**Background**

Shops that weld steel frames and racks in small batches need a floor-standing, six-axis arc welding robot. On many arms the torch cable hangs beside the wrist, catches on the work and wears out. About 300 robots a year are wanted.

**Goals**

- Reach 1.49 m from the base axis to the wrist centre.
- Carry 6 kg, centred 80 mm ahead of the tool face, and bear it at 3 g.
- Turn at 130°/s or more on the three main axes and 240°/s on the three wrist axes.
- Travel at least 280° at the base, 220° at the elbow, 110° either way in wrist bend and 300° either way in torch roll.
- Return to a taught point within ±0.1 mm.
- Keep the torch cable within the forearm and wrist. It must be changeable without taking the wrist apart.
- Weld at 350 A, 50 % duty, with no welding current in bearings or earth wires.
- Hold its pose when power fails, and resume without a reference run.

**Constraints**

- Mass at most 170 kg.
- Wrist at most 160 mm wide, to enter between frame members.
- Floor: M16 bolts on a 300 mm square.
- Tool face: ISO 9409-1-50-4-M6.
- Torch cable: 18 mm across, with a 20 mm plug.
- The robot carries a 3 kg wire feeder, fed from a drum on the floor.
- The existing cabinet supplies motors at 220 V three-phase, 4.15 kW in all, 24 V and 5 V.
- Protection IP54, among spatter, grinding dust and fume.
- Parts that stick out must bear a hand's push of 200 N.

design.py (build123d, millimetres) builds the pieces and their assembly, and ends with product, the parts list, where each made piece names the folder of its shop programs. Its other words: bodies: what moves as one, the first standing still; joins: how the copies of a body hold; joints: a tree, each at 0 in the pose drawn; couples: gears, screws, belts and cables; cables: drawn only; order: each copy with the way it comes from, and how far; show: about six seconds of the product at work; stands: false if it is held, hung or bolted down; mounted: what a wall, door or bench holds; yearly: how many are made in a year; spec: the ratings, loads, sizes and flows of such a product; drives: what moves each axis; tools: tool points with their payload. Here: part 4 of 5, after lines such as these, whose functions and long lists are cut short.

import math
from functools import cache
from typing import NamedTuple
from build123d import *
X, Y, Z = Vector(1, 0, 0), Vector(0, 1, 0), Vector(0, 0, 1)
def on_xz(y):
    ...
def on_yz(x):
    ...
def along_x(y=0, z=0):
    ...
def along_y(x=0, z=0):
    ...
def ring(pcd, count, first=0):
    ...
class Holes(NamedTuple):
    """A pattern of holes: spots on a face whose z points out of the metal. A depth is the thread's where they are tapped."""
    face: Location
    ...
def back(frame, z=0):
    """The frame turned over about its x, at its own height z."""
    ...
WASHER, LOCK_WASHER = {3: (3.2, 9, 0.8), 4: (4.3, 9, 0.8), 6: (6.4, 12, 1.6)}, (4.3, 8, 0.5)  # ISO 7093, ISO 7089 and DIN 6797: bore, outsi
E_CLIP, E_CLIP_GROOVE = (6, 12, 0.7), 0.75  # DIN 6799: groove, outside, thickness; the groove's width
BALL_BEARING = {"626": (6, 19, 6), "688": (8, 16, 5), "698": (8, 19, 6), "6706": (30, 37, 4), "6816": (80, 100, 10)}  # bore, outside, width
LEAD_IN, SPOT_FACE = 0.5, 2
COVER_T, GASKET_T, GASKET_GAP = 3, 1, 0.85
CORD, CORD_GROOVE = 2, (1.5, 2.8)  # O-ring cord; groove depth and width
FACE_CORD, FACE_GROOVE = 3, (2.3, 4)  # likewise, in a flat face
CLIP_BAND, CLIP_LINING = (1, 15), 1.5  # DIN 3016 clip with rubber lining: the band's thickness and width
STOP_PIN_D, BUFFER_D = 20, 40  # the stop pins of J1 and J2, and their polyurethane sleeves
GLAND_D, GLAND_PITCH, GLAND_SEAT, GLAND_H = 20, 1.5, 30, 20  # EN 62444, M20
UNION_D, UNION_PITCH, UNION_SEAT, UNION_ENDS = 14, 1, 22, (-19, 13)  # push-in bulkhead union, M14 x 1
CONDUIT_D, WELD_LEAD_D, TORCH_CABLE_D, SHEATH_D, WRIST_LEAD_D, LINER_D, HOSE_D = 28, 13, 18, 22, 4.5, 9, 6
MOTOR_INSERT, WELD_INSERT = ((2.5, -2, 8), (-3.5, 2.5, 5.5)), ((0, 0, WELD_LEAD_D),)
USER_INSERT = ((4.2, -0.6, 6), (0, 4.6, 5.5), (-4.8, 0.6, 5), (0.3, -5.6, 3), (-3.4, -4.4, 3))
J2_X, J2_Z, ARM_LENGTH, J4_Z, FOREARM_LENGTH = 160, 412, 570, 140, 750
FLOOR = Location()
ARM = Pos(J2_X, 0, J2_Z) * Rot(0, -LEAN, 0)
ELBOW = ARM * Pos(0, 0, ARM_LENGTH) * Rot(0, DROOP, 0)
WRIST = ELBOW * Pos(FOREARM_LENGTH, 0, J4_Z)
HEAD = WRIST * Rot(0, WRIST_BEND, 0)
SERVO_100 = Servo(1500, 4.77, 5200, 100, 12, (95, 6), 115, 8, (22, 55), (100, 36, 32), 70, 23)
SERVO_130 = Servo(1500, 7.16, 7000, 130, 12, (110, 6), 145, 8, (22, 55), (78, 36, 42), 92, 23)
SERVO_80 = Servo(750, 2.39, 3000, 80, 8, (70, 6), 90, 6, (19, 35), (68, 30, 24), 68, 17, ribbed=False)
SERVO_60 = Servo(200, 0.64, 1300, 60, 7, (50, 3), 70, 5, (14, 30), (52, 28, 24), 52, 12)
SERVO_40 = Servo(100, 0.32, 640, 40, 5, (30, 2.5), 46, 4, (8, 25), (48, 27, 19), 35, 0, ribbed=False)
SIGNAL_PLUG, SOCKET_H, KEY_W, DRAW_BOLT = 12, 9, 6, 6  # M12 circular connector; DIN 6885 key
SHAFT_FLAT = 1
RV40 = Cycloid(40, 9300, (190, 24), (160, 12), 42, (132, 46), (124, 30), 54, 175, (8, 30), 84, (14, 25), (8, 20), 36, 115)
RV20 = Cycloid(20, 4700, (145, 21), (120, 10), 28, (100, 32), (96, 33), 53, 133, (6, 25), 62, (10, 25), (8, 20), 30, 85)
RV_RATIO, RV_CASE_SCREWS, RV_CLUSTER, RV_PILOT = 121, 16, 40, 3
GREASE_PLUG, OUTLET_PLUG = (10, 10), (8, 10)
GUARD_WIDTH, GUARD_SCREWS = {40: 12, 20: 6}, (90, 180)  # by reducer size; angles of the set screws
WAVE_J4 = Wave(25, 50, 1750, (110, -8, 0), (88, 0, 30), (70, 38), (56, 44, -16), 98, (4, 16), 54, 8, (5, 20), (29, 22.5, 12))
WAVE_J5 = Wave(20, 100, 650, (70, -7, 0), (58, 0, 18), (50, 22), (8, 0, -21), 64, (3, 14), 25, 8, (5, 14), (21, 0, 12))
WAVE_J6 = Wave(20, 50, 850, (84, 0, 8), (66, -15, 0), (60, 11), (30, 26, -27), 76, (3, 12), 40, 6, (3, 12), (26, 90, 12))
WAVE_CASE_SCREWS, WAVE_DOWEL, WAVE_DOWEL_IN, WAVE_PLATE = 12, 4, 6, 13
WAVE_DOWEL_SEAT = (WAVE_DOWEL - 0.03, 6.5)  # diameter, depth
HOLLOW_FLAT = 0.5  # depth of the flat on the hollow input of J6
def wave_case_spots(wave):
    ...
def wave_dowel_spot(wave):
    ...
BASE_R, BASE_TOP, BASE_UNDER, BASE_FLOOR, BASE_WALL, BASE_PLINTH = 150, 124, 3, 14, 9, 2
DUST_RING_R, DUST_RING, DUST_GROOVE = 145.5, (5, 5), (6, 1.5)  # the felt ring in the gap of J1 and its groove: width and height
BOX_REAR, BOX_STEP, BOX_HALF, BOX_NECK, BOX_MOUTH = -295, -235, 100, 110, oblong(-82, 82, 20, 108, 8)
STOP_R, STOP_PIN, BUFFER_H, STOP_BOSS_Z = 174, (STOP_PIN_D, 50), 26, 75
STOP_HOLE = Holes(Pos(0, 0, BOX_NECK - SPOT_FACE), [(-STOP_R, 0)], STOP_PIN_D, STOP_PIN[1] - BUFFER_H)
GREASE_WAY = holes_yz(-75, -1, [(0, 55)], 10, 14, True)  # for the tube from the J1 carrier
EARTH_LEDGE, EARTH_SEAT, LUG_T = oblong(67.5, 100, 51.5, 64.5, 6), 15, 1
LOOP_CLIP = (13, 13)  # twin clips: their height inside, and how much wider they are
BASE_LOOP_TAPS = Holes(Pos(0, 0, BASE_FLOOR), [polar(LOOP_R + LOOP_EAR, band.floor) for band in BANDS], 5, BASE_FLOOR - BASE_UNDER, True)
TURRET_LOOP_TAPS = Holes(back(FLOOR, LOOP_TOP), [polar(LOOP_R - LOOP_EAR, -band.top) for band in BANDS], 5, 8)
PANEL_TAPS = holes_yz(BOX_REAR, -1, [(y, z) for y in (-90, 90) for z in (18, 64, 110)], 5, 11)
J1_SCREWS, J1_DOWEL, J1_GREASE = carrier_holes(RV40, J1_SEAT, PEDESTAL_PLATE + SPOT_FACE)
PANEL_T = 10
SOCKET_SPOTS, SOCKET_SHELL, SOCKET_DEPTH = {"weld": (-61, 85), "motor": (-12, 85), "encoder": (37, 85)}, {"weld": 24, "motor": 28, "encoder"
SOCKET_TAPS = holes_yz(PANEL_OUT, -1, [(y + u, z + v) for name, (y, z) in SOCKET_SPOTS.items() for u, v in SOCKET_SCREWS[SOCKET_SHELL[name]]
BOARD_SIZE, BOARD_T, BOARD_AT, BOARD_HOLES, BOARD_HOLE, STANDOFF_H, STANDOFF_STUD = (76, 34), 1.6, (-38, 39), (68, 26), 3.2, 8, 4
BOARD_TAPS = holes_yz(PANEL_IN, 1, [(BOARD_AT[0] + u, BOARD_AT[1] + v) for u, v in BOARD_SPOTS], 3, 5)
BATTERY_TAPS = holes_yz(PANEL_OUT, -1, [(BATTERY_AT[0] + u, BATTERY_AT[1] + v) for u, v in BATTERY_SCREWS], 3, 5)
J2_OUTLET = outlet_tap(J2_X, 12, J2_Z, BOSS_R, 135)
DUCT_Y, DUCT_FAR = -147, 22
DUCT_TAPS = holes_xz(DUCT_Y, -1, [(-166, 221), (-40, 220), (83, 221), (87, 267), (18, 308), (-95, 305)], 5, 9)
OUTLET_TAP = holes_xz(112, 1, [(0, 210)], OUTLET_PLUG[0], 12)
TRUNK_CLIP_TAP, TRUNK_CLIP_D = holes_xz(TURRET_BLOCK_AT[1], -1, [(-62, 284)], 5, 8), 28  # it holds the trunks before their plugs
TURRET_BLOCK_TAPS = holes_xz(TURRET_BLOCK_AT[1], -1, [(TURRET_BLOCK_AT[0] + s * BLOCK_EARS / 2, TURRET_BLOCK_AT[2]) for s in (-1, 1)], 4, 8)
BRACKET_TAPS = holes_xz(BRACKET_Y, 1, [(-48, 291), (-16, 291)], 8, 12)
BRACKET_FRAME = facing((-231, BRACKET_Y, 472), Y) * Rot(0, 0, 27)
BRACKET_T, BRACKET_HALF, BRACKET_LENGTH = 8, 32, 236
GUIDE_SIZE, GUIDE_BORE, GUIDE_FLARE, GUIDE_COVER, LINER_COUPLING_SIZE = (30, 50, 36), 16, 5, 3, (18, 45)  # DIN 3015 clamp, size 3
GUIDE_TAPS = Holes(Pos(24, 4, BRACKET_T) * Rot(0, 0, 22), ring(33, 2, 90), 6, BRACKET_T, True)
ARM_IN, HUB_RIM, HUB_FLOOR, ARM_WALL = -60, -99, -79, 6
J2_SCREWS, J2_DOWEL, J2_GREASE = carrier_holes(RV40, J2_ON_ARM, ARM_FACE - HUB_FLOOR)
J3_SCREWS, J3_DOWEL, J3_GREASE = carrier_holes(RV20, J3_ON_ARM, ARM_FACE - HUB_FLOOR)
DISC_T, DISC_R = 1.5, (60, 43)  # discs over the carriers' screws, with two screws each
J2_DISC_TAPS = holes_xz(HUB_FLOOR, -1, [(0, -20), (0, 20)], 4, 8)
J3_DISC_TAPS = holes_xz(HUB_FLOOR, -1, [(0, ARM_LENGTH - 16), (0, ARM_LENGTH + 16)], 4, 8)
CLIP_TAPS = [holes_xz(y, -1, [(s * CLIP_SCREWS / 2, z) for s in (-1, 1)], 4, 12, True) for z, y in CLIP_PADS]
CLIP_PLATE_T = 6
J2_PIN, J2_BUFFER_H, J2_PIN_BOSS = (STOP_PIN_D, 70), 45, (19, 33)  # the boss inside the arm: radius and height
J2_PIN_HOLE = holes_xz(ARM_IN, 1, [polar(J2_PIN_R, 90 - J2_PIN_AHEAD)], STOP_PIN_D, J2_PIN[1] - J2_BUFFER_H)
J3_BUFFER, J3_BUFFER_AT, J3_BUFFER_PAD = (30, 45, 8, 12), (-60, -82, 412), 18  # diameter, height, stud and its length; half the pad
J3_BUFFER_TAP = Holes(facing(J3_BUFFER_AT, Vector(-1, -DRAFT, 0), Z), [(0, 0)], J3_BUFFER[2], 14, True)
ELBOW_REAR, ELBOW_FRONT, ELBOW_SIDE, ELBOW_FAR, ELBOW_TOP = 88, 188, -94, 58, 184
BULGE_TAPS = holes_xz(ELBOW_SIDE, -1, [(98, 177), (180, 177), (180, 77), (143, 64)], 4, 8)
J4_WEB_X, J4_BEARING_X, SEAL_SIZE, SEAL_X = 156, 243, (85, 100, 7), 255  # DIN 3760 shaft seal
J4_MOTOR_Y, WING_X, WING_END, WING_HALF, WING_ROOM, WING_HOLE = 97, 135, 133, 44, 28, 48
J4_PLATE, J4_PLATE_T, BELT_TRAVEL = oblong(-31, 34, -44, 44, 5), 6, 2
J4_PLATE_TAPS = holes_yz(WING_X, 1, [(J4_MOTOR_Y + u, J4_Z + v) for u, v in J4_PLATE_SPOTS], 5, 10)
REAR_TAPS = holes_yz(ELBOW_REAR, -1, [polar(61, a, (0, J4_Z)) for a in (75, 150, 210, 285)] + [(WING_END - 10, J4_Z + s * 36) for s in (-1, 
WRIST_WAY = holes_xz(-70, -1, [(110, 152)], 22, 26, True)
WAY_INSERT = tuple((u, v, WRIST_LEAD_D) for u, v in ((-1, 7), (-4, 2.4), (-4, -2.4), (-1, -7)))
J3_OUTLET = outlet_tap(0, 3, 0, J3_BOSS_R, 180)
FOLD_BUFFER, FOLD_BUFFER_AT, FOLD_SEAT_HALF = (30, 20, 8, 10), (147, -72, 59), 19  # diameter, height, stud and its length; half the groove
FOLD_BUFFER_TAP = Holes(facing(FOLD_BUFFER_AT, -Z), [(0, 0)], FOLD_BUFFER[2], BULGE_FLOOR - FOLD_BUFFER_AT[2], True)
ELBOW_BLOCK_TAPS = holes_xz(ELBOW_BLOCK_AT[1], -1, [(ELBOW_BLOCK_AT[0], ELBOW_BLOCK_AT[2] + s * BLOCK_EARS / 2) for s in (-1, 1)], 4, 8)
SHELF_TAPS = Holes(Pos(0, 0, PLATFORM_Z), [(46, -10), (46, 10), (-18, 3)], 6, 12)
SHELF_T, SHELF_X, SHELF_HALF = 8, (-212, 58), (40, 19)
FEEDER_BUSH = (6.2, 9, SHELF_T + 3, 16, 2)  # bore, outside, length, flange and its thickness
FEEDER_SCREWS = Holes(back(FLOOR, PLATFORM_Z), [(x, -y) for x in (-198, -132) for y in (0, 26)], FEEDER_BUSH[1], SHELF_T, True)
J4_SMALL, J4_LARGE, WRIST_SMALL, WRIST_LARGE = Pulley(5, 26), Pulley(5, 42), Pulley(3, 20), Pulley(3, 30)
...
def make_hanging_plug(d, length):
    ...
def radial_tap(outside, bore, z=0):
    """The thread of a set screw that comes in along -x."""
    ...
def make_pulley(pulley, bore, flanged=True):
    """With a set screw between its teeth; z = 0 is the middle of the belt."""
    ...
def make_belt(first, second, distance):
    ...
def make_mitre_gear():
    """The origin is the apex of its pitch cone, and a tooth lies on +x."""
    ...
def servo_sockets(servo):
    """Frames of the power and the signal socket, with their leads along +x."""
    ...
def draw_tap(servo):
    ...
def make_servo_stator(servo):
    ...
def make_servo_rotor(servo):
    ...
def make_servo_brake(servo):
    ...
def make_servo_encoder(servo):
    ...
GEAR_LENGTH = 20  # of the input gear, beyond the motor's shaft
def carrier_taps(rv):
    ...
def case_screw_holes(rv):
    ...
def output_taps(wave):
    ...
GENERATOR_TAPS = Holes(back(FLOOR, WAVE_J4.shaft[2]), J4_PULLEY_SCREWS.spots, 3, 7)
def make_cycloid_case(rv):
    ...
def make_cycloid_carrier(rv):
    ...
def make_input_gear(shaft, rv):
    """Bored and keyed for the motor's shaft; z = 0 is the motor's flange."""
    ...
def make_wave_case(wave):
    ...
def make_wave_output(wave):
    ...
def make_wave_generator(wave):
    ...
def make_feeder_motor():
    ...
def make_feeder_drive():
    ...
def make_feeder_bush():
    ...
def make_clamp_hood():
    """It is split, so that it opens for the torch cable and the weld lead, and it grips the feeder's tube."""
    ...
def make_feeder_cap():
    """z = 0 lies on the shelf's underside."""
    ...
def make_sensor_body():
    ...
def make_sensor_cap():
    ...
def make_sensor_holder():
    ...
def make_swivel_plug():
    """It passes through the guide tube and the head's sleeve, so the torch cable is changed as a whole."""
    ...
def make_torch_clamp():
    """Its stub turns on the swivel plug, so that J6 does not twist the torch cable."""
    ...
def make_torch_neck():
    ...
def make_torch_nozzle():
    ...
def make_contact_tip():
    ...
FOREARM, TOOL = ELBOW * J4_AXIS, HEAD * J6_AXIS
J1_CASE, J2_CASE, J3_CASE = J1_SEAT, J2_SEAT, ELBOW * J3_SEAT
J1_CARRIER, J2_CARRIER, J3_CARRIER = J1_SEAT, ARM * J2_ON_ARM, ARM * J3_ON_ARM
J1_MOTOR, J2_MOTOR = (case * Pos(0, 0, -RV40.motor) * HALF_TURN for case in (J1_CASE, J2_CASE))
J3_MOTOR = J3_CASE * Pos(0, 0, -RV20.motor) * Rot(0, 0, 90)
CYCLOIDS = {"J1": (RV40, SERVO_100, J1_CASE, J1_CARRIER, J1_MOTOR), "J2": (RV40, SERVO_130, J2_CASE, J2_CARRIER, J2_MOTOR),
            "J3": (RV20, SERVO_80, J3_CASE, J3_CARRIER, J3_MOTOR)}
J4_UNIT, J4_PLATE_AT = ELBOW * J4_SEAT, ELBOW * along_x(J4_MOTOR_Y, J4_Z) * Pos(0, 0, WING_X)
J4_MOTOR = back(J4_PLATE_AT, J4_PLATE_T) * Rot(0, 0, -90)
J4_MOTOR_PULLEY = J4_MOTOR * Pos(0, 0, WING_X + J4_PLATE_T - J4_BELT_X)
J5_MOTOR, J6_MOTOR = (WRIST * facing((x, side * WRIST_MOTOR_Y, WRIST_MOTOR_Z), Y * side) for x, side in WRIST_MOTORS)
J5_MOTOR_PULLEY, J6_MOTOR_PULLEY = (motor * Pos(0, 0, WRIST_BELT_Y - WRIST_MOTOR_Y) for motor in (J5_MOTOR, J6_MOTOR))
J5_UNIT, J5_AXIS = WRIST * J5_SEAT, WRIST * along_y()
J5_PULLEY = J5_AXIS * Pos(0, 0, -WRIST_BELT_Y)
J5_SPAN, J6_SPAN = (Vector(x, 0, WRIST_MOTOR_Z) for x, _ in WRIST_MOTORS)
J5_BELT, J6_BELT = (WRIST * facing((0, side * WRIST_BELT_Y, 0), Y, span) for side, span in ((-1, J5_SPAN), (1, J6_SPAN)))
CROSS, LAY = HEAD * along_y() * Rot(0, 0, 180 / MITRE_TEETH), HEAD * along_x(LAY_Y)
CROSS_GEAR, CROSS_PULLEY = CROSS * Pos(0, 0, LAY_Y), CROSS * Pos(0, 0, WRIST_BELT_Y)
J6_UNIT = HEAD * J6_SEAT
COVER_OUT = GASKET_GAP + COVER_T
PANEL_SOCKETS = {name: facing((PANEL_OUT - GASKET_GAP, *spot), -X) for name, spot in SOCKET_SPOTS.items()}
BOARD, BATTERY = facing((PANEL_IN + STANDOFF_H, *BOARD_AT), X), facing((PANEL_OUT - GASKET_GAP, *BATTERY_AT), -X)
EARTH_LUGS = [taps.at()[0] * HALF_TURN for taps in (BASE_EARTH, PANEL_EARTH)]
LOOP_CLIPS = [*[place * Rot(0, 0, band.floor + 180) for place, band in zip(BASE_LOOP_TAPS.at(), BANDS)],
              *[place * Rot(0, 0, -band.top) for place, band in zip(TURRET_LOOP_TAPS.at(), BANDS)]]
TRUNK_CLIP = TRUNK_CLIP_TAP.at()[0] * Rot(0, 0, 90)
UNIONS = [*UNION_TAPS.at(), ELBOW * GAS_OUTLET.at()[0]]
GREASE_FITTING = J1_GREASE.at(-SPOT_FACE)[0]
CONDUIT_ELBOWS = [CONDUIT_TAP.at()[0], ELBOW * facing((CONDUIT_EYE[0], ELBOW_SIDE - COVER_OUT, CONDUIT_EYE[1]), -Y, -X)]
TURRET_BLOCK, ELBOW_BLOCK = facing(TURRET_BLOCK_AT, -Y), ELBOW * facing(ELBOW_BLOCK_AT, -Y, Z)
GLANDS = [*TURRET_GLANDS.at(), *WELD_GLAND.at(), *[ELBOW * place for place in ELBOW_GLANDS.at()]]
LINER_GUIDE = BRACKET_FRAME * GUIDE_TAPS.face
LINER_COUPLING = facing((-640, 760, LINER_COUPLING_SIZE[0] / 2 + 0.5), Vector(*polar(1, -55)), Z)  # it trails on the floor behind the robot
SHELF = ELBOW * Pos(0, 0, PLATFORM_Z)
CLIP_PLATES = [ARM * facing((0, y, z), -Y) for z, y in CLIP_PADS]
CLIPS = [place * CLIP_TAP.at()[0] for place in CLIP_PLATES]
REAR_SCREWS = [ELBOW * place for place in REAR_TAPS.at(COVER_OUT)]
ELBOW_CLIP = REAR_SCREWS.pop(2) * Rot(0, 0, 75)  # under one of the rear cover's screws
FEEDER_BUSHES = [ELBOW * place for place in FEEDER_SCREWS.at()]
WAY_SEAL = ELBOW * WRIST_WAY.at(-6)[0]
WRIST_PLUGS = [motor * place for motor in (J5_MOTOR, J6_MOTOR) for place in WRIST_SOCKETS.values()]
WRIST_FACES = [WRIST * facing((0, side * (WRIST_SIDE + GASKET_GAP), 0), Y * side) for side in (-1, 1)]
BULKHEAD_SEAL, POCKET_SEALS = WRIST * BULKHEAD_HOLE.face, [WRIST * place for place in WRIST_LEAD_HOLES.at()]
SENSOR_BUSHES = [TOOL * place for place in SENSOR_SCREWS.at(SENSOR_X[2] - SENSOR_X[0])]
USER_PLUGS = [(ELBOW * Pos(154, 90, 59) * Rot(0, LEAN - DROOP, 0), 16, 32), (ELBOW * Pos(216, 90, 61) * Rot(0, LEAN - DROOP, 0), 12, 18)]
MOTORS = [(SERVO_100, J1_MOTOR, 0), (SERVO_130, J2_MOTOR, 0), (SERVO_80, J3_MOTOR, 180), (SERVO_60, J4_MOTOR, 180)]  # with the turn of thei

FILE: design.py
POWER_PLUGS, SIGNAL_PLUGS = ([motor * servo_sockets(servo)[k] * Rot(0, 0, turn) for servo, motor, turn in MOTORS] for k in (0, 1))

# ---------------------------------------------------------------- Fasteners: every screw goes in with threadlocker; plugs, and the heads on the carriers, with sealant

STANDARDS = {"ISO4762": make_cap_screw, "ISO7380": make_button_screw, "ISO4026": make_set_screw}
RED, DARK_RED, BLACK = "#d8301e paint", "#9c2014 paint", "#18181a paint"


class Screws(NamedTuple):
    """Screws of one kind that go in together."""
    body: str
    size: tuple
    places: list
    standard: str = "ISO4762"
    finish: str = "blackened steel"


def on(frame, holes, lift=0):
    return [frame * place for place in holes.at(lift)]


def behind(frame, holes):
    """At the far end of through holes."""
    return [back(place) for place in on(frame, holes, -holes.depth)]


def on_flat(body, frame, d, size=(3, 4), depth=SHAFT_FLAT):
    """A set screw on the flat of a shaft."""
    return Screws(body, size, [frame * along_x() * Pos(0, 0, d / 2 - depth + size[1])], "ISO4026")


def motor_screws(body, servo, motor, length):
    return Screws(body, (servo.screw, length), on(motor, Holes(back(FLOOR, -servo.flange), ring(servo.pcd, 4, 45), 0, 0)))


def cycloid_screws(joint, case_body, motor_screw):
    rv, servo, case, _, motor = CYCLOIDS[joint]
    return {f"{joint} case screw": Screws(case_body, rv.case_screw, on(case, case_screw_holes(rv), -sink(rv.case_screw[0])), finish=RED),
            f"{joint} motor screw": motor_screws(case_body, servo, motor, motor_screw),
            f"{joint} draw bolt": Screws(f"{joint} rotor", (DRAW_BOLT, 35), on(motor, draw_tap(servo), GEAR_LENGTH))}


def guard_screws(body, rv, case):
    return Screws(body, (3, 8), [case * Rot(0, 0, angle) * along_x(0, holes.face.position.Z) * Pos(0, 0, rv.spigot[0] / 2 + 8)
                                 for angle, holes in zip(GUARD_SCREWS, guard_taps(rv))], "ISO4026")


def wave_case_screws(body, wave, face, **more):
    return Screws(body, wave.case_screw, [face * Pos(*spot) for spot in wave_case_spots(wave)], **more)


def cover_screws(body, frame, taps, length, lift=COVER_OUT):
    return Screws(body, (taps.d, length), on(frame, taps, lift), "ISO7380", RED)


SCREWS = {
    "Panel screw": Screws("base", (5, 20), PANEL_TAPS.at(GASKET_GAP + PANEL_T)),
    "Socket screw": Screws("base", (3, 8), SOCKET_TAPS.at(GASKET_GAP + 3)),
    "Earth screw": Screws("base", (4, 6), [lug * Pos(0, 0, LUG_T + LOCK_WASHER[2]) for lug in EARTH_LUGS], finish="zinc steel"),
    "Base loop screw": Screws("base", (5, 10), BASE_LOOP_TAPS.at(2 * CLIP_BAND[0]), finish="zinc steel"),
    "Turret loop screw": Screws("turret", (5, 8), TURRET_LOOP_TAPS.at(2 * CLIP_BAND[0]), finish="zinc steel"),
    "Board screw": Screws("base", (3, 6), BOARD_TAPS.at(STANDOFF_H + BOARD_T), finish="zinc steel"),
    "Battery screw": Screws("base", (3, 8), BATTERY_TAPS.at(GASKET_GAP + 3)),
    **cycloid_screws("J1", "turret", 25),
    "J1 outlet plug": Screws("turret", OUTLET_PLUG, OUTLET_TAP.at(), "ISO4026", RED),
    "J1 output screw": Screws("base", (RV40.out_screw[0], 40), J1_SCREWS.at(-SPOT_FACE)),
    "Turret cover screw": cover_screws("turret", FLOOR, DUCT_TAPS, 10),
    "Turret block screw": Screws("turret", (4, 8), TURRET_BLOCK_TAPS.at(3)),
    "Trunk clip screw": Screws("turret", (5, 8), [TRUNK_CLIP * Pos(0, 0, 2 * CLIP_BAND[0])], finish="zinc steel"),
    "Bracket screw": Screws("turret", (8, 18), BRACKET_TAPS.at(BRACKET_T)),
    "Guide screw": Screws("turret", (6, 45), on(BRACKET_FRAME, GUIDE_TAPS, GUIDE_SIZE[2] + GUIDE_COVER)),
    **cycloid_screws("J2", "turret", 25),
    "J2 grease plug": Screws("arm", GREASE_PLUG, on(ARM, J2_GREASE), "ISO4026"),
    "J2 outlet plug": Screws("turret", OUTLET_PLUG, J2_OUTLET.at(-0.5), "ISO4026", RED),
    "Shoulder guard screw": guard_screws("turret", RV40, J2_CASE),
    "Elbow guard screw": guard_screws("elbow", RV20, J3_CASE),
    "J2 output screw": Screws("arm", RV40.out_screw, on(ARM, J2_SCREWS, -sink(RV40.out_screw[0]))),
    "Shoulder disc screw": cover_screws("arm", ARM, J2_DISC_TAPS, 8, DISC_T),
    "Elbow disc screw": cover_screws("arm", ARM, J3_DISC_TAPS, 8, DISC_T),
    "Clip plate screw": Screws("arm", (4, 12), [place for taps in CLIP_TAPS for place in on(ARM, taps, CLIP_PLATE_T)], "ISO7380", RED),
    "Clip screw": Screws("arm", (5, 8), [clip * Pos(0, 0, 2 * CLIP_BAND[0]) for clip in CLIPS], finish="zinc steel"),
    **cycloid_screws("J3", "elbow", 18),
    "J3 grease plug": Screws("arm", GREASE_PLUG, on(ARM, J3_GREASE), "ISO4026"),
    "J3 outlet plug": Screws("elbow", OUTLET_PLUG, on(ELBOW, J3_OUTLET, -0.5), "ISO4026", RED),
    "J3 output screw": Screws("arm", RV20.out_screw, on(ARM, J3_SCREWS, -sink(RV20.out_screw[0]))),
    "Side cover screw": cover_screws("elbow", ELBOW, BULGE_TAPS, 10),
    "Rear cover screw": Screws("elbow", (REAR_TAPS.d, 10), REAR_SCREWS, "ISO7380", RED),
    "Elbow clip screw": Screws("elbow", (REAR_TAPS.d, 12), [ELBOW_CLIP * Pos(0, 0, 2 * CLIP_BAND[0])], "ISO7380", "zinc steel"),
    "Elbow block screw": Screws("elbow", (4, 8), on(ELBOW, ELBOW_BLOCK_TAPS, 3)),
    "Shelf screw": Screws("elbow", (6, 18), on(ELBOW, SHELF_TAPS, SHELF_T)),
    "Feeder screw": Screws("elbow", (6, 25), on(ELBOW, FEEDER_SCREWS, FEEDER_BUSH[4] + WASHER[6][2])),
    "J4 case screw": wave_case_screws("elbow", WAVE_J4, back(J4_UNIT, WAVE_J4.flange[1])),
    "J4 motor screw": motor_screws("elbow", SERVO_60, J4_MOTOR, 12),
    "J4 plate screw": Screws("elbow", (5, 14), on(ELBOW, J4_PLATE_TAPS, J4_PLATE_T)),
    "J4 motor set screw": on_flat("J4 rotor", J4_MOTOR_PULLEY, SERVO_60.shaft[0], (4, 6)),
    "J4 pulley screw": Screws("J4 input", (3, 14), on(FOREARM, J4_PULLEY_SCREWS)),
    "Funnel screw": Screws("elbow", (3, 8), on(FOREARM, FUNNEL_SCREWS, -sink(3))),
    "J4 output screw": Screws("forearm", WAVE_J4.out_screw, on(FOREARM, HUB_SCREWS)),
    "Tube screw": Screws("forearm", (4, 16), on(FOREARM, TUBE_SCREWS, -sink(4))),
    "Wrist screw": Screws("forearm", (6, 25), behind(WRIST, WRIST_SCREWS)),
    "J5 motor screw": motor_screws("forearm", SERVO_40, J5_MOTOR, 10),
    "J6 motor screw": motor_screws("forearm", SERVO_40, J6_MOTOR, 10),
    "J5 plate screw": Screws("forearm", (4, 12), on(WRIST, WRIST_PLATE_TAPS[0], WRIST_PLATE_T)),
    "J6 plate screw": Screws("forearm", (4, 12), on(WRIST, WRIST_PLATE_TAPS[1], WRIST_PLATE_T)),
    "J5 motor set screw": on_flat("J5 rotor", J5_MOTOR_PULLEY, SERVO_40.shaft[0]),
    "J6 motor set screw": on_flat("J6 rotor", J6_MOTOR_PULLEY, SERVO_40.shaft[0], (3, 6)),
    "J5 pulley set screw": on_flat("J5 input", J5_PULLEY, WAVE_J5.shaft[0]),
    "J6 pulley set screw": on_flat("cross shaft", CROSS_PULLEY, BALL_BEARING["688"][0]),
    "J5 case screw": wave_case_screws("forearm", WAVE_J5, back(J5_UNIT, WAVE_J5.flange[1])),
    "Cartridge screw": Screws("forearm", (3, 10), on(J5_AXIS, CARTRIDGE_SCREWS)),
    "Cross keeper screw": Screws("forearm", (3, 6), on(J5_AXIS, KEEPER_TAPS, WASHER[3][2]), "ISO7380"),
    "Near cover screw": Screws("forearm", (3, 12), on(WRIST, WRIST_COVER_TAPS[0], GASKET_GAP + COVER_SEAT), finish=RED),
    "Far cover screw": Screws("forearm", (3, 12), on(WRIST, WRIST_COVER_TAPS[1], GASKET_GAP + COVER_SEAT), finish=RED),
    "J5 output screw": Screws("head", WAVE_J5.out_screw, on(HEAD, HEAD_SCREWS, -HEAD_SCREW_SINK)),
    "Cross gear set screw": on_flat("cross shaft", CROSS_GEAR * Pos(0, 0, MITRE_SCREW), MITRE_BORE),
    "Lay gear set screw": on_flat("lay shaft", LAY * Pos(0, 0, MITRE_SCREW), MITRE_BORE),
    "Lay keeper screw": Screws("head", (4, 8), on(HEAD, LAY_KEEPER, WASHER[4][2]), "ISO7380"),
    "Head grease plug": Screws("head", (4, 6), on(HEAD, HEAD_PORTS)),
    "Mitre grease plug": Screws("head", (MITRE_INLET.d, 6), on(HEAD, MITRE_INLET), "ISO4026", RED),
    "Wheel set screw": on_flat("J6 input", TOOL * Pos(0, 0, WHEEL_TAP.face.position.Z), WAVE_J6.shaft[0], depth=HOLLOW_FLAT),
    "J6 case screw": wave_case_screws("head", WAVE_J6, J6_UNIT * Pos(0, 0, WAVE_J6.flange[2] - sink(WAVE_J6.case_screw[0]))),
    "J6 output screw": Screws("flange", WAVE_J6.out_screw, on(TOOL, FLANGE_SCREWS, -sink(WAVE_J6.out_screw[0]))),
    "Adapter screw": Screws("flange", (TOOL_SCREW, 14), on(TOOL, ADAPTER_SCREWS, -ADAPTER_SINK), "ISO7380"),
    "Sensor screw": Screws("flange", (4, 45), [bush * Pos(0, 0, SENSOR_BUSH[4] + WASHER[4][2]) for bush in SENSOR_BUSHES]),
}


def screws(name):
    kind = SCREWS[name]
    return [place * STANDARDS[kind.standard](*kind.size) for place in kind.places]


def cycloid_dowel(joint):
    rv, _, _, carrier, _ = CYCLOIDS[joint]
    return carrier * Pos(0, rv.out_pcd / 2, rv.carrier[1] - rv.dowel[1] / 2)


def face_ring(joint):
    rv, _, _, carrier, _ = CYCLOIDS[joint]
    return carrier * Pos(0, 0, rv.carrier[1] + FACE_GROOVE[0] - FACE_CORD / 2)


def wave_dowel(wave, unit):
    return unit * Pos(*wave_dowel_spot(wave), wave.output[1] + WAVE_DOWEL_SEAT[1] - wave.dowel[2])

if __name__ == "__main__":
    assembly = Compound(children=[
        FLOOR * make_base(),  # Base-1
        STOP_HOLE.at(-STOP_HOLE.depth)[0] * make_dowel(*STOP_PIN),  # Stop pin-1
        STOP_HOLE.at()[0] * make_buffer(BUFFER_H),  # Stop buffer-1
        Pos(0, 0, BASE_TOP - DUST_GROOVE[1]) * make_dust_ring(),  # Dust ring-1
        Location(on_yz(BOX_REAR - GASKET_T)) * make_panel_gasket(),  # Panel gasket-1
        PANEL_FRAME * make_connector_panel(),  # Connector panel-1
        *[PANEL_SOCKETS[name] * Pos(0, 0, -GASKET_GAP) * make_socket_gasket(SOCKET_SHELL[name]) for name in ("weld", "encoder")],  # Socket gasket
        PANEL_SOCKETS["motor"] * Pos(0, 0, -GASKET_GAP) * make_socket_gasket(SOCKET_SHELL["motor"]),  # Motor socket gasket-1
        PANEL_SOCKETS["motor"] * make_panel_socket("motor"),  # Motor socket-1
        PANEL_SOCKETS["encoder"] * make_panel_socket("encoder"),  # Encoder socket-1
        PANEL_SOCKETS["weld"] * make_panel_socket("weld"),  # Weld socket-1
        *[place * make_union() for place in UNIONS],  # Hose union
        UNIONS[1] * Pos(0, 0, UNION_ENDS[1]) * make_union_plug(),  # Union plug-1
        GREASE_FITTING * make_grease_fitting(),  # Grease fitting-1
        *[place * make_earth_lug() for place in EARTH_LUGS],  # Earth lug
        *[place * Pos(0, 0, LUG_T) * make_washer(*LOCK_WASHER) for place in EARTH_LUGS],  # Earth washer
        GREASE_WAY.at(-2)[0] * make_cable_seal(GREASE_WAY.d, 8, 0.25, ((0, 0, HOSE_D),)),  # Grease tube grommet-1
        *[place * make_cable_clip(*LOOP_CLIP) for place in LOOP_CLIPS],  # Loop clip
        *[place * make_standoff(STANDOFF_H) for place in BOARD_TAPS.at()],  # Standoff
        BOARD * make_battery_board(),  # Battery board-1
        BATTERY * Pos(0, 0, -GASKET_GAP) * make_battery_gasket(),  # Battery gasket-1
        BATTERY * make_battery_box(),  # Battery box-1

        FLOOR * make_turret(),  # Turret-1
        *[place * make_cycloid_case(RV40) for place in (J1_CASE, J2_CASE)],  # RV40 case
        *[place * make_cycloid_carrier(RV40) for place in (J1_CARRIER, J2_CARRIER)],  # RV40 carrier
        *[place * make_input_gear(SERVO_100.shaft, RV40) for place in (J1_MOTOR, J2_MOTOR)],  # RV40 input gear
        *[place * Pos(0, 0, -RV40.spigot[1] / 2) * make_o_ring(RV40.spigot[0]) for place in (J1_CASE, J2_CASE)],  # RV40 seal
        *[face_ring(joint) * make_face_ring(RV40) for joint in ("J1", "J2")],  # RV40 output seal
        *[cycloid_dowel(joint) * make_dowel(*RV40.dowel) for joint in CYCLOIDS],  # Carrier dowel
        J2_CASE * make_shoulder_guard_ring(),  # Shoulder guard ring-1
        J1_MOTOR * make_servo_stator(SERVO_100),  # J1 stator-1
        J1_MOTOR * make_servo_rotor(SERVO_100),  # J1 rotor-1
        J1_MOTOR * make_servo_brake(SERVO_100),  # J1 brake-1
        J1_MOTOR * make_servo_encoder(SERVO_100),  # J1 encoder-1
        J1_MOTOR * Pos(0, 0, SERVO_100.pilot[1] / 2) * make_o_ring(SERVO_100.pilot[0]),  # J1 motor seal-1
        J2_MOTOR * make_servo_stator(SERVO_130),  # J2 stator-1
        J2_MOTOR * make_servo_rotor(SERVO_130),  # J2 rotor-1
        J2_MOTOR * make_servo_brake(SERVO_130),  # J2 brake-1
        J2_MOTOR * make_servo_encoder(SERVO_130),  # J2 encoder-1
        J2_MOTOR * Pos(0, 0, SERVO_130.pilot[1] / 2) * make_o_ring(SERVO_130.pilot[0]),  # J2 motor seal-1
        *[place * make_plug(SERVO_100.plug) for place in POWER_PLUGS[:2]],  # Power plug
        POWER_PLUGS[2] * make_plug(SERVO_80.plug),  # J3 power plug-1
        *[place * make_plug(SIGNAL_PLUG) for place in SIGNAL_PLUGS],  # Encoder plug
        POWER_PLUGS[3] * make_plug(SERVO_60.plug),  # Small power plug-1
        *[GLANDS[k] * make_gland(MOTOR_INSERT) for k in (0, 1, 3)],  # Motor lead gland
        GLANDS[2] * make_gland(WELD_INSERT),  # Weld lead gland-1
        GLANDS[4] * make_gland(USER_INSERT),  # User lead gland-1
        *[place * make_plug_block() for place in (TURRET_BLOCK, ELBOW_BLOCK)],  # Plug block
        *[place * make_conduit_elbow() for place in CONDUIT_ELBOWS],  # Conduit elbow
        back(CONDUIT_ELBOWS[1], -COVER_T) * make_conduit_nut(),  # Conduit nut-1
        TRUNK_CLIP * make_cable_clip(TRUNK_CLIP_D),  # Trunk clip-1
        Location(on_xz(DUCT_Y)) * make_turret_gasket(),  # Turret gasket-1
        Location(on_xz(DUCT_Y - GASKET_GAP)) * make_turret_cover(),  # Turret cover-1
        BRACKET_FRAME * make_liner_bracket(),  # Liner bracket-1
        LINER_GUIDE * make_liner_guide(),  # Liner guide-1
        LINER_COUPLING * make_hanging_plug(*LINER_COUPLING_SIZE),  # Liner coupling-1

        ARM * make_lower_arm(),  # Lower arm-1
        ARM * Location(on_xz(HUB_FLOOR)) * make_shoulder_disc(),  # Shoulder disc-1
        ARM * Pos(0, 0, ARM_LENGTH) * Location(on_xz(HUB_FLOOR)) * make_elbow_disc(),  # Elbow disc-1
        *[place * make_clip_plate() for place in CLIP_PLATES],  # Clip plate
        *[place * make_cable_clip(WELD_LEAD_D) for place in (*CLIPS, ELBOW_CLIP)],  # Cable clip
        ARM * J2_PIN_HOLE.at(-J2_PIN_HOLE.depth)[0] * make_dowel(*J2_PIN),  # J2 stop pin-1
        ARM * J2_PIN_HOLE.at()[0] * make_buffer(J2_BUFFER_H),  # J2 buffer-1
        ARM * J3_BUFFER_TAP.at()[0] * make_stud_buffer(*J3_BUFFER),  # J3 back buffer-1

        ELBOW * make_elbow_housing(),  # Elbow housing-1
        J3_CASE * make_cycloid_case(RV20),  # RV20 case-1
        J3_CARRIER * make_cycloid_carrier(RV20),  # RV20 carrier-1
        J3_MOTOR * make_input_gear(SERVO_80.shaft, RV20),  # RV20 input gear-1
        J3_CASE * Pos(0, 0, -RV20.spigot[1] / 2) * make_o_ring(RV20.spigot[0]),  # RV20 seal-1
        face_ring("J3") * make_face_ring(RV20),  # RV20 output seal-1
        ELBOW * FOLD_BUFFER_TAP.at()[0] * make_stud_buffer(*FOLD_BUFFER),  # J3 front buffer-1
        J3_CASE * make_elbow_guard_ring(),  # Elbow guard ring-1
        J3_MOTOR * make_servo_stator(SERVO_80),  # J3 stator-1
        J3_MOTOR * make_servo_rotor(SERVO_80),  # J3 rotor-1
        J3_MOTOR * make_servo_brake(SERVO_80),  # J3 brake-1
        J3_MOTOR * make_servo_encoder(SERVO_80),  # J3 encoder-1
        J3_MOTOR * Pos(0, 0, SERVO_80.pilot[1] / 2) * make_o_ring(SERVO_80.pilot[0]),  # J3 motor seal-1
        ELBOW * Location(on_xz(ELBOW_SIDE)) * make_elbow_side_gasket(),  # Elbow side gasket-1
        ELBOW * Location(on_xz(ELBOW_SIDE - GASKET_GAP)) * make_elbow_side_cover(),  # Elbow side cover-1
        ELBOW * Location(on_yz(ELBOW_REAR - GASKET_T)) * make_elbow_rear_gasket(),  # Elbow rear gasket-1
        ELBOW * Location(on_yz(ELBOW_REAR - COVER_OUT)) * make_elbow_rear_cover(),  # Elbow rear cover-1
        back(FOREARM, ELBOW_REAR - COVER_OUT) * make_grommet(),  # Torch cable grommet-1
        WAY_SEAL * make_cable_seal(WRIST_WAY.d, 9, 0.6, WAY_INSERT),  # Wrist lead grommet-1
        USER_PLUGS[0][0] * make_hanging_plug(*USER_PLUGS[0][1:]),  # Large user plug-1
        USER_PLUGS[1][0] * make_hanging_plug(*USER_PLUGS[1][1:]),  # Small user plug-1
        SHELF * make_feeder_shelf(),  # Feeder shelf-1
        SHELF * EYE_TAP.at()[0] * make_eye_bolt(),  # Eye bolt-1
        SHELF * Pos(0, 0, SHELF_T) * make_feeder_insulator(),  # Feeder insulator-1
        *[place * make_insulating_bush(*FEEDER_BUSH) for place in FEEDER_BUSHES],  # Feeder screw bush
        *[place * Pos(0, 0, FEEDER_BUSH[4]) * make_washer(*WASHER[6]) for place in FEEDER_BUSHES],  # Feeder washer
        *[place * make_feeder_cap() for place in FEEDER_BUSHES],  # Feeder cap
        ELBOW * make_feeder_drive(),  # Feeder drive-1
        ELBOW * make_feeder_motor(),  # Feeder motor-1
        ELBOW * make_feeder_bush(),  # Feeder bush-1
        ELBOW * make_clamp_hood(),  # Clamp hood-1

        J4_PLATE_AT * make_j4_motor_plate(),  # J4 motor plate-1
        J4_MOTOR * make_servo_stator(SERVO_60),  # J4 stator-1
        J4_MOTOR * make_servo_rotor(SERVO_60),  # J4 rotor-1
        J4_MOTOR * make_servo_brake(SERVO_60),  # J4 brake-1
        J4_MOTOR * make_servo_encoder(SERVO_60),  # J4 encoder-1
        J4_MOTOR_PULLEY * make_pulley(J4_SMALL, SERVO_60.shaft[0]),  # J4 motor pulley-1
        FOREARM * Pos(0, 0, J4_BELT_X) * make_belt(J4_LARGE, J4_SMALL, J4_MOTOR_Y),  # J4 belt-1
        FOREARM * make_hollow_pulley(),  # Hollow pulley-1
        J4_UNIT * make_wave_case(WAVE_J4),  # J4 reducer case-1
        J4_UNIT * make_wave_generator(WAVE_J4),  # J4 wave generator-1
        J4_UNIT * make_wave_output(WAVE_J4),  # J4 reducer output-1
        wave_dowel(WAVE_J4, J4_UNIT) * make_dowel(WAVE_DOWEL, WAVE_J4.dowel[2]),  # Output dowel-1
        FOREARM * Pos(0, 0, J4_BEARING_X) * make_outer_ring("6816"),  # Forearm bearing outer ring-1
        FOREARM * Pos(0, 0, J4_BEARING_X) * make_inner_ring("6816"),  # Forearm bearing inner ring-1
        FOREARM * Pos(0, 0, SEAL_X) * make_shaft_seal(SEAL_SIZE),  # Forearm seal-1
        FOREARM * make_forearm_hub(),  # Forearm hub-1
        FOREARM * make_forearm_sleeve(),  # Forearm sleeve-1
        FOREARM * make_cable_funnel(),  # Cable funnel-1
        *[place * make_standoff(FUNNEL_STANDOFF_H) for place in on(J4_UNIT, FUNNEL_TAPS)],  # Funnel standoff
        FOREARM * make_guide_tube(),  # Guide tube-1
        FOREARM * make_forearm_tube(),  # Forearm tube-1
        *[FOREARM * holes.at(-holes.depth)[0] * make_dowel(*CLOCK_PIN) for holes in TUBE_PIN_HOLES],  # Forearm dowel

        WRIST * make_wrist_body(),  # Wrist body-1
        *[back(place) * make_sealing_cap(ACCESS_HOLES.d, 5) for place in on(WRIST, ACCESS_HOLES)],  # Access cap
        BULKHEAD_SEAL * make_cable_seal(BULKHEAD_HOLE.d, BULKHEAD_SEAL_T, 0.9, BULKHEAD_INSERT),  # Bulkhead seal-1
        *[place * make_cable_seal(WRIST_LEAD_HOLES.d, 7, 0.9, POCKET_INSERT, 2) for place in POCKET_SEALS],  # Pocket seal
        *[place * make_wrist_motor_plate() for place in (J5_MOTOR, J6_MOTOR)],  # Wrist motor plate
        *[place * make_servo_stator(SERVO_40) for place in (J5_MOTOR, J6_MOTOR)],  # Wrist stator
        *[place * make_servo_rotor(SERVO_40) for place in (J5_MOTOR, J6_MOTOR)],  # Wrist rotor
        *[place * make_servo_brake(SERVO_40) for place in (J5_MOTOR, J6_MOTOR)],  # Wrist brake
        *[place * make_servo_encoder(SERVO_40) for place in (J5_MOTOR, J6_MOTOR)],  # Wrist encoder
        *[place * make_latch_plug("power") for place in WRIST_PLUGS[::2]],  # Wrist plug
        *[place * make_latch_plug("signal") for place in WRIST_PLUGS[1::2]],  # Wrist encoder plug
        J5_MOTOR_PULLEY * make_pulley(WRIST_SMALL, SERVO_40.shaft[0]),  # Wrist pulley-1
        *[place * make_pulley(WRIST_SMALL, SERVO_40.shaft[0], flanged=False) for place in (J5_PULLEY, CROSS_PULLEY)],  # Plain pulley
        J6_MOTOR_PULLEY * make_pulley(WRIST_LARGE, SERVO_40.shaft[0]),  # J6 motor pulley-1
        J5_BELT * make_belt(WRIST_SMALL, WRIST_SMALL, J5_SPAN.length),  # J5 belt-1
        J6_BELT * make_belt(WRIST_SMALL, WRIST_LARGE, J6_SPAN.length),  # J6 belt-1
        WRIST_FACES[0] * Pos(0, 0, -GASKET_GAP) * make_near_wrist_gasket(),  # Near wrist gasket-1
        WRIST_FACES[1] * Pos(0, 0, -GASKET_GAP) * make_far_wrist_gasket(),  # Far wrist gasket-1
        WRIST_FACES[0] * make_near_wrist_cover(),  # Near wrist cover-1
        WRIST_FACES[1] * make_far_wrist_cover(),  # Far wrist cover-1
        J5_UNIT * make_wave_case(WAVE_J5),  # J5 reducer case-1
        J5_UNIT * make_wave_generator(WAVE_J5),  # J5 wave generator-1
        HEAD * J5_SEAT * make_wave_output(WAVE_J5),  # J5 reducer output-1
        wave_dowel(WAVE_J5, HEAD * J5_SEAT) * make_dowel(WAVE_DOWEL, WAVE_J5.dowel[2]),  # Output dowel-2
        J5_AXIS * make_cartridge(),  # Cartridge-1
        J5_AXIS * Pos(0, 0, CARTRIDGE_Y[0]) * make_inner_ring("6706"),  # Head bearing inner ring-1
        J5_AXIS * Pos(0, 0, CARTRIDGE_Y[0]) * make_outer_ring("6706"),  # Head bearing outer ring-1
        *[J5_AXIS * Pos(0, 0, y) * make_inner_ring("688") for y in CROSS_BEARINGS_Y],  # Cross bearing inner ring
        *[J5_AXIS * Pos(0, 0, y) * make_outer_ring("688") for y in CROSS_BEARINGS_Y],  # Cross bearing outer ring
        *[place * make_washer(*WASHER[KEEPER_TAPS.d]) for place in on(J5_AXIS, KEEPER_TAPS)],  # Cross keeper
        CROSS * make_cross_shaft(),  # Cross shaft-1
        *[place * make_mitre_gear() for place in (CROSS_GEAR, LAY)],  # Mitre gear
        *[place * Pos(0, 0, MITRE_BACK) * make_washer(*MITRE_SHIM) for place in (CROSS_GEAR, LAY)],  # Mitre shim
        LAY * Pos(0, 0, MITRE_BACK + MITRE_SHIM[2]) * make_washer(*LAY_SPACER),  # Lay spacer-1

        HEAD * make_wrist_head(),  # Wrist head-1
        HEAD * along_y() * Pos(0, 0, CHEEK_GAP + 0.5) * make_sealing_cap(GEAR_CAP_D, 3.5),  # Gear cap-1
        TOOL * Pos(0, 0, J6_OUTPUT_X) * make_shaft_seal(HEAD_SEAL),  # Head seal-1
        LAY * make_lay_shaft(),  # Lay shaft-1
        LAY * Pos(0, 0, LAY_BEARINGS_X[0]) * make_inner_ring("626"),  # Lay rear bearing inner ring-1
        LAY * Pos(0, 0, LAY_BEARINGS_X[0]) * make_outer_ring("626"),  # Lay rear bearing outer ring-1
        LAY * Pos(0, 0, LAY_BEARINGS_X[1]) * make_inner_ring("698"),  # Lay front bearing inner ring-1
        LAY * Pos(0, 0, LAY_BEARINGS_X[1]) * make_outer_ring("698"),  # Lay front bearing outer ring-1
        LAY * Pos(0, 0, LAY_GROOVE[2] - E_CLIP[2]) * make_e_clip(),  # Lay clip-1
        *[place * make_washer(*WASHER[LAY_KEEPER.d]) for place in on(HEAD, LAY_KEEPER)],  # Lay keeper
        TOOL * make_spur_wheel(),  # Spur wheel-1
        J6_UNIT * make_wave_case(WAVE_J6),  # J6 reducer case-1
        TOOL * Pos(0, 0, J6_SEAT.position.X) * make_wave_generator(WAVE_J6),  # J6 wave generator-1
        J6_UNIT * make_wave_output(WAVE_J6),  # J6 reducer output-1
        wave_dowel(WAVE_J6, J6_UNIT) * make_dowel(WAVE_DOWEL, WAVE_J6.dowel[2]),  # Output dowel-3
        TOOL * FLANGE_PIN.at(-TOOL_PIN[1] / 2)[0] * make_dowel(*TOOL_PIN),  # Tool dowel-1
        TOOL * ADAPTER_KEY.at(-KEY_PIN[1] / 2)[0] * make_dowel(*KEY_PIN),  # Key pin-1
        TOOL * make_tool_flange(),  # Tool flange-1
        TOOL * make_head_sleeve(),  # Head sleeve-1
        TOOL * Pos(0, 0, SLEEVE_RING_X) * make_o_ring(J6_SLEEVE[3]),  # Sleeve seal-1
        TOOL * make_sensor_adapter(),  # Sensor adapter-1
        TOOL * make_insulator(),  # Insulator-1
        TOOL * make_sensor_body(),  # Sensor body-1
        TOOL * make_sensor_cap(),  # Sensor cap-1
        TOOL * make_sensor_holder(),  # Sensor holder-1
        *[place * make_insulating_bush(*SENSOR_BUSH) for place in SENSOR_BUSHES],  # Sensor bush
        *[place * Pos(0, 0, SENSOR_BUSH[4]) * make_washer(*WASHER[4]) for place in SENSOR_BUSHES],  # Sensor washer
        TOOL * SENSOR_SOCKET * make_latch_plug("signal"),  # Sensor plug-1
        TOOL * make_swivel_plug(),  # Swivel plug-1
        TOOL * make_torch_clamp(),  # Torch clamp-1
        TOOL * make_torch_neck(),  # Torch neck-1
        TOOL * make_torch_nozzle(),  # Torch nozzle-1
        TOOL * make_contact_tip(),  # Contact tip-1

        *screws("Panel screw"),  # Panel screw
        *screws("Socket screw"),  # Socket screw
        *screws("Earth screw"),  # Earth screw
        *screws("Base loop screw"),  # Base loop screw
        *screws("Turret loop screw"),  # Turret loop screw
        *screws("Board screw"),  # Board screw
        *screws("Battery screw"),  # Battery screw
        *screws("J1 case screw"),  # J1 case screw
        *screws("J1 outlet plug"),  # J1 outlet plug
        *screws("J1 motor screw"),  # J1 motor screw
        *screws("J1 draw bolt"),  # J1 draw bolt
        *screws("J1 output screw"),  # J1 output screw
        *screws("Turret cover screw"),  # Turret cover screw
        *screws("Turret block screw"),  # Turret block screw
        *screws("Trunk clip screw"),  # Trunk clip screw
        *screws("Bracket screw"),  # Bracket screw
        *screws("Guide screw"),  # Guide screw
        *screws("J2 case screw"),  # J2 case screw
        *screws("J2 outlet plug"),  # J2 outlet plug
        *screws("J2 grease plug"),  # J2 grease plug
        *screws("J2 motor screw"),  # J2 motor screw
        *screws("J2 draw bolt"),  # J2 draw bolt
        *screws("Shoulder guard screw"),  # Shoulder guard screw
        *screws("Elbow guard screw"),  # Elbow guard screw
        *screws("J2 output screw"),  # J2 output screw
        *screws("Shoulder disc screw"),  # Shoulder disc screw
        *screws("Elbow disc screw"),  # Elbow disc screw
        *screws("Clip plate screw"),  # Clip plate screw
        *screws("Clip screw"),  # Clip screw
        *screws("J3 case screw"),  # J3 case screw
        *screws("J3 outlet plug"),  # J3 outlet plug
        *screws("J3 grease plug"),  # J3 grease plug
        *screws("J3 motor screw"),  # J3 motor screw
        *screws("J3 draw bolt"),  # J3 draw bolt
        *screws("J3 output screw"),  # J3 output screw
        *screws("Side cover screw"),  # Side cover screw
        *screws("Rear cover screw"),  # Rear cover screw
        *screws("Elbow clip screw"),  # Elbow clip screw
        *screws("Elbow block screw"),  # Elbow block screw
        *screws("Shelf screw"),  # Shelf screw
        *screws("Feeder screw"),  # Feeder screw
        *screws("J4 case screw"),  # J4 case screw
        *screws("J4 motor screw"),  # J4 motor screw
        *screws("J4 plate screw"),  # J4 plate screw
        *screws("J4 motor set screw"),  # J4 motor set screw
        *screws("J4 pulley screw"),  # J4 pulley screw
        *screws("Funnel screw"),  # Funnel screw

        *screws("J4 output screw"),  # J4 output screw
        *screws("Tube screw"),  # Tube screw
        *screws("Wrist screw"),  # Wrist screw
        *screws("J5 motor screw"),  # J5 motor screw
        *screws("J6 motor screw"),  # J6 motor screw
        *screws("J5 plate screw"),  # J5 plate screw
        *screws("J6 plate screw"),  # J6 plate screw
        *screws("J5 motor set screw"),  # J5 motor set screw
        *screws("J6 motor set screw"),  # J6 motor set screw
        *screws("J5 pulley set screw"),  # J5 pulley set screw
        *screws("J6 pulley set screw"),  # J6 pulley set screw
        *screws("J5 case screw"),  # J5 case screw
        *screws("Cartridge screw"),  # Cartridge screw
        *screws("Cross keeper screw"),  # Cross keeper screw
        *screws("Near cover screw"),  # Near cover screw
        *screws("Far cover screw"),  # Far cover screw
        *screws("J5 output screw"),  # J5 output screw
        *screws("Cross gear set screw"),  # Cross gear set screw
        *screws("Lay gear set screw"),  # Lay gear set screw
        *screws("Lay keeper screw"),  # Lay keeper screw
        *screws("Head grease plug"),  # Head grease plug
        *screws("Mitre grease plug"),  # Mitre grease plug
        *screws("Wheel set screw"),  # Wheel set screw
        *screws("J6 case screw"),  # J6 case screw
        *screws("J6 output screw"),  # J6 output screw
        *screws("Adapter screw"),  # Adapter screw
        *screws("Sensor screw"),  # Sensor screw
    ])

# ---------------------------------------------------------------- Parts list


def xyz(place, *offset):
    return [round(v, 3) for v in (place * Pos(*offset)).position]


def heading(place, way=Z):
    return [round(v, 6) for v in (place * Pos(way)).position - place.position]


def threads(*patterns, male=False):
    return [{"male": male, "d": h.d, "pitch": h.lead, "from": xyz(top), "to": xyz(top, 0, 0, -h.depth)} for h in patterns for top in h.at()]


def stud(d, length, face=FLOOR, pitch=0):
    return Holes(face, [(0, 0)], d, length, pitch=pitch)


def made(name, material, finish):
    return {name: {"folder": name.lower().replace(" ", "_"), "material": material, "finish": finish}}


def bought(what, finish, material, grams, taps=()):
    return {"bought": what, "finish": finish, "material": material, "grams": round(grams, 1), **({"threads": taps} if taps else {})}


def servo_pieces(name, servo, colour, cap_colour):
    what = f"AC servo motor 220 V {servo.watts} W, {servo.torque} N m, {servo.frame} mm frame, with 24 V brake and 17-bit multi-turn encoder"
    what += ", and oil seal on the shaft" * (name in CYCLOIDS)
    sockets = [threads(stud(d, SOCKET_H - 1, frame * Pos(0, 0, SOCKET_H), 1), male=True) * bool(servo.plug)
               for d, frame in zip((servo.plug, SIGNAL_PLUG), servo_sockets(servo))]
    return {f"{name} stator": bought(what, colour, "steel", 0.55 * servo.grams),
            f"{name} rotor": bought(what, "steel", "steel", 0.22 * servo.grams, threads(draw_tap(servo)) * (servo.shaft[0] > 15)),
            f"{name} brake": bought(what, colour, "steel", 0.18 * servo.grams, sockets[0]),
            f"{name} encoder": bought(what, cap_colour, "aluminium", 0.05 * servo.grams, sockets[1])}


def cycloid_pieces(rv):
    name, what = f"RV{rv.size}", f"cycloidal reducer RV-{rv.size}E, {RV_RATIO}:1, with main bearings and output seal"
    return {f"{name} case": bought(what, RED, "steel", 0.38 * rv.grams),
            f"{name} carrier": bought(what, RED, "steel", 0.58 * rv.grams, threads(carrier_taps(rv))),
            f"{name} input gear": bought(what, "steel", "steel", 0.04 * rv.grams),
            f"{name} seal": o_ring(rv.spigot[0]), f"{name} output seal": {"bought": f"ORING {rv.face_ring}x{FACE_CORD}"}}


def wave_pieces(joint, wave, colour="steel"):
    what = f"strain wave reducer size {wave.size}, {wave.ratio}:1, sealed, with crossed-roller bearing" + f", large bore {wave.shaft[1]}" * bool(wave.shaft[1])
    return {f"{joint} reducer case": bought(what, colour, "steel", 0.5 * wave.grams, threads(FUNNEL_TAPS) * (wave is WAVE_J4)),
            f"{joint} reducer output": bought(what, "blackened steel", "steel", 0.39 * wave.grams, threads(output_taps(wave))),
            f"{joint} wave generator": bought(what, "steel", "steel", 0.11 * wave.grams, threads(GENERATOR_TAPS) * (wave is WAVE_J4))}


def o_ring(spigot):
    return {"bought": f"ORING {spigot - 2 * CORD_GROOVE[0]:g}x{CORD}"}


def bearing_pieces(name, size, grams=0):
    sizes = " x ".join(map(str, BALL_BEARING[size]))
    return {f"{name} bearing {side} ring": bought(f"ball bearing {size}-2RS, {sizes}", "steel", "steel", share * grams) if grams else {"bought": f"BEARING {size}"}
            for side, share in (("inner", 0.3), ("outer", 0.7))}


def pulley_piece(pulley, bore, grams, form="flanged"):
    return bought(f"timing pulley HTD {pulley.pitch}M, {pulley.teeth} teeth, bore {bore}, {form}", "aluminium",
                  "aluminium", grams, threads(radial_tap(2 * pulley.r, bore)))


def gland_piece(insert):
    leads = " + ".join(f"{d:g}" for *_, d in insert)
    return bought(f"cable gland M20 x 1.5, insert for {leads}", "black plastic", "plastic", 12, threads(stud(GLAND_D, 7, pitch=GLAND_PITCH), male=True))


def plug_piece(what, thread, grams):
    return bought(f"angled keyed plug M{thread}, {what}", "black plastic", "plastic", grams, threads(stud(thread, SOCKET_H - 1, Pos(0, 0, SOCKET_H), 1)))


def clip_piece(d, grams):
    return bought(f"rubber-lined cable clip DIN 3016, {d} x {CLIP_BAND[1]}", "zinc steel", "steel", grams)


def standoff_piece(height, grams):
    return bought(f"hexagon standoff M3 x {height}, male and female", "brass", "brass", grams,
                  threads(stud(3, STANDOFF_STUD), male=True) + threads(stud(3, 6, Pos(0, 0, height))))


def buffer_piece(size, grams):
    return bought("polyurethane buffer {} x {} with stud M{} x {}".format(*size), "black rubber", "polyurethane rubber", grams, threads(stud(*size[2:]), male=True))


def bush_piece(screw, size, grams):
    return bought("flanged insulating bush M{0}, glass epoxy, {2} x {3}".format(screw, *size), "black plastic", "glass epoxy laminate", grams)


IRON, CAST_ALLOY, ALLOY = "ductile iron", "aluminium A356", "aluminium 6061-T6"
SHEET, PLATE, GEAR_STEEL, NBR = "steel DC01", "mild steel S235", "case-hardening steel 16MnCr5", "rubber NBR"
FEEDER = "robot wire feeder, 4 rolls, 24 V 80 W, with 24 V gas valve and split rubber hood round its power clamp"
SENSOR = "torch collision sensor, 24 V contact"
TORCH = "air-cooled MIG robot torch 350 A, with swivel power connection and two slip rings 24 V 2 A"

PIECES = {
    **made("Base", IRON, BLACK), **made("Turret", IRON, RED), **made("Lower arm", IRON, RED),
    **made("Elbow housing", CAST_ALLOY, RED), **made("Wrist body", CAST_ALLOY, RED), **made("Wrist head", CAST_ALLOY, RED),
    **made("Near wrist cover", CAST_ALLOY, RED), **made("Far wrist cover", CAST_ALLOY, RED),
    **made("Forearm hub", ALLOY, RED), **made("Forearm tube", ALLOY, RED), **made("Hollow pulley", ALLOY, "aluminium"),
    **made("Sensor adapter", ALLOY, "aluminium"),
    **made("Cartridge", "steel C45", "steel"), **made("Cross shaft", "steel C45", "steel"), **made("Tool flange", "steel C45", "blackened steel"),
    **made("Lay shaft", GEAR_STEEL, "steel"), **made("Spur wheel", GEAR_STEEL, "steel"),
    **made("Forearm sleeve", "acetal (POM)", "white plastic"), **made("Cable funnel", "acetal (POM)", "white plastic"),
    **made("Guide tube", "acetal (POM)", "black plastic"), **made("Head sleeve", "acetal (POM)", "black plastic"),
    **made("Insulator", "phenolic laminate", "black plastic"), **made("Feeder insulator", "phenolic laminate", "black plastic"),
    **made("Connector panel", ALLOY, BLACK), **made("Turret cover", SHEET, RED), **made("Elbow side cover", SHEET, RED), **made("Elbow rear cover", SHEET, RED),
    **made("Shoulder disc", SHEET, RED), **made("Elbow disc", SHEET, RED),
    **made("Liner bracket", PLATE, BLACK), **made("Feeder shelf", PLATE, BLACK), **made("Clip plate", PLATE, RED),
    **made("J4 motor plate", PLATE, "blackened steel"), **made("Wrist motor plate", PLATE, "blackened steel"),
    **made("Panel gasket", NBR, "black rubber"), **made("Turret gasket", NBR, "black rubber"), **made("Elbow side gasket", NBR, "black rubber"),
    **made("Elbow rear gasket", NBR, "black rubber"), **made("Near wrist gasket", NBR, "black rubber"), **made("Far wrist gasket", NBR, "black rubber"),
    **made("Dust ring", "felt", "black felt"), **made("Shoulder guard ring", ALLOY, RED), **made("Elbow guard ring", ALLOY, RED),
    **made("Battery board", "FR4", "green plastic"),

    **servo_pieces("J1", SERVO_100, BLACK, BLACK), **servo_pieces("J2", SERVO_130, BLACK, BLACK), **servo_pieces("J3", SERVO_80, DARK_RED, DARK_RED),
    **servo_pieces("J4", SERVO_60, BLACK, RED), **servo_pieces("Wrist", SERVO_40, BLACK, BLACK),
    **cycloid_pieces(RV40), **cycloid_pieces(RV20), **wave_pieces("J4", WAVE_J4), **wave_pieces("J5", WAVE_J5), **wave_pieces("J6", WAVE_J6, RED),
    **{f"{joint} motor seal": o_ring(servo.pilot[0]) for joint, (_, servo, *_) in CYCLOIDS.items()},
    **bearing_pieces("Forearm", "6816", 150), **bearing_pieces("Head", "6706", 8), **bearing_pieces("Cross", "688", 4),
    **bearing_pieces("Lay rear", "626"), **bearing_pieces("Lay front", "698"),
    "Forearm seal": bought("radial shaft seal DIN 3760 A {} x {} x {}".format(*SEAL_SIZE), "black rubber", NBR, 25),
    "Head seal": bought("radial shaft seal {} x {} x {}".format(*HEAD_SEAL), "black rubber", NBR, 2.5), "Sleeve seal": o_ring(J6_SLEEVE[3]),
    "Gear cap": bought(f"sealing cap {GEAR_CAP_D} x 3.5", "black rubber", NBR, 4),
    "Access cap": bought(f"sealing cap {ACCESS_HOLES.d} x 5", "black rubber", NBR, 1),
    "J4 motor pulley": pulley_piece(J4_SMALL, SERVO_60.shaft[0], 25), "Wrist pulley": pulley_piece(WRIST_SMALL, SERVO_40.shaft[0], 6),
    "J6 motor pulley": pulley_piece(WRIST_LARGE, SERVO_40.shaft[0], 14), "Plain pulley": pulley_piece(WRIST_SMALL, SERVO_40.shaft[0], 5, "without flanges"),
    "J4 belt": bought("timing belt HTD 365-5M-9", "black rubber", "rubber", 12), "J5 belt": bought("timing belt HTD 570-3M-6", "black rubber", "rubber", 9),
    "J6 belt": bought("timing belt HTD 450-3M-6", "black rubber", "rubber", 7),
    "Mitre gear": bought(f"mitre gear module {MODULE}, {MITRE_TEETH} teeth, hardened", "steel", "steel",
                         8, threads(radial_tap(MITRE_HUB, MITRE_BORE, MITRE_SCREW))),
    "Carrier dowel": {"bought": "ISO2338 {}x{}".format(*RV40.dowel)}, "Output dowel": {"bought": f"ISO2338 {WAVE_DOWEL}x{WAVE_J4.dowel[2]}"},
    "Mitre shim": bought("shim ring DIN 988, 6 x {1} x {2}".format(*MITRE_SHIM), "steel", "steel", 0.3),
    "Lay spacer": bought("spacer sleeve 6 x {1} x {2}".format(*LAY_SPACER), "steel", "steel", 1.5),
    "Tool dowel": {"bought": "ISO2338 {}x{}".format(*TOOL_PIN)}, "J2 stop pin": {"bought": "ISO2338 {}x{}".format(*J2_PIN)},
    "Forearm dowel": {"bought": "ISO2338 {}x{}".format(*CLOCK_PIN)},
    "Key pin": bought("zirconia dowel pin {} m6 x {}".format(*KEY_PIN), "white plastic", "ceramic", 1.2),
    "Stop pin": {"bought": "ISO2338 {}x{}".format(*STOP_PIN)}, "Lay clip": {"bought": f"DIN6799 {E_CLIP[0]}"}, "Lay keeper": {"bought": "ISO7089 M4"},
    "Cross keeper": bought("large washer ISO 7093 M3", "zinc steel", "steel", 0.3),
    "Stop buffer": bought(f"polyurethane sleeve {STOP_PIN_D} x {BUFFER_D} x {BUFFER_H}", "black rubber", "polyurethane rubber", 30),
    "J2 buffer": bought(f"polyurethane sleeve {STOP_PIN_D} x {BUFFER_D} x {J2_BUFFER_H}", "#d8301e plastic", "polyurethane rubber", 52),
    "J3 back buffer": buffer_piece(J3_BUFFER, 52), "J3 front buffer": buffer_piece(FOLD_BUFFER, 30),
    "Sensor bush": bush_piece(4, SENSOR_BUSH, 1), "Feeder screw bush": bush_piece(6, FEEDER_BUSH, 1.3),
    "Sensor washer": {"bought": "ISO7089 M4"}, "Feeder washer": {"bought": "ISO7089 M6"},
    "Eye bolt": bought("eye bolt DIN 580 M6, 75 kg", "blackened steel", "steel", 20, threads(stud(EYE_TAP.d, EYE_STUD), male=True)),

    "Motor socket": bought("flange socket MIL-DTL-5015 shell 28, 37 contacts, motor power and brakes, 500 V 13 A a contact, 26 A a pair",
                           "aluminium", "aluminium", 100),
    "Encoder socket": bought("flange socket MIL-DTL-5015 shell 24, 24 contacts, keyed apart, encoders and user signals", "aluminium", "aluminium", 70),
    "Weld socket": bought("insulated flange socket for welding current, one pole, 400 A", "black plastic", "brass", 130),
    "Socket gasket": bought("flange gasket for MIL-DTL-5015 shell 24", "black rubber", NBR, 1),
    "Motor socket gasket": bought("flange gasket for MIL-DTL-5015 shell 28", "black rubber", NBR, 1.5),
    "Hose union": bought(f"push-in bulkhead union for tube {HOSE_D}, M14 x 1, with sealing ring", "nickel", "brass", 25,
                         threads(stud(UNION_D, -UNION_ENDS[0] - 3, pitch=UNION_PITCH), male=True)),
    "Union plug": bought(f"blanking plug for push-in fittings, {HOSE_D}", "black plastic", "plastic", 1),
    "Grease fitting": bought(f"push-in fitting for tube {HOSE_D}, M10, with inner hexagon", "nickel", "brass", 14, threads(stud(*GREASE_PLUG), male=True)),
    "Earth washer": bought("toothed lock washer DIN 6797 M4", "zinc steel", "steel", 0.1),
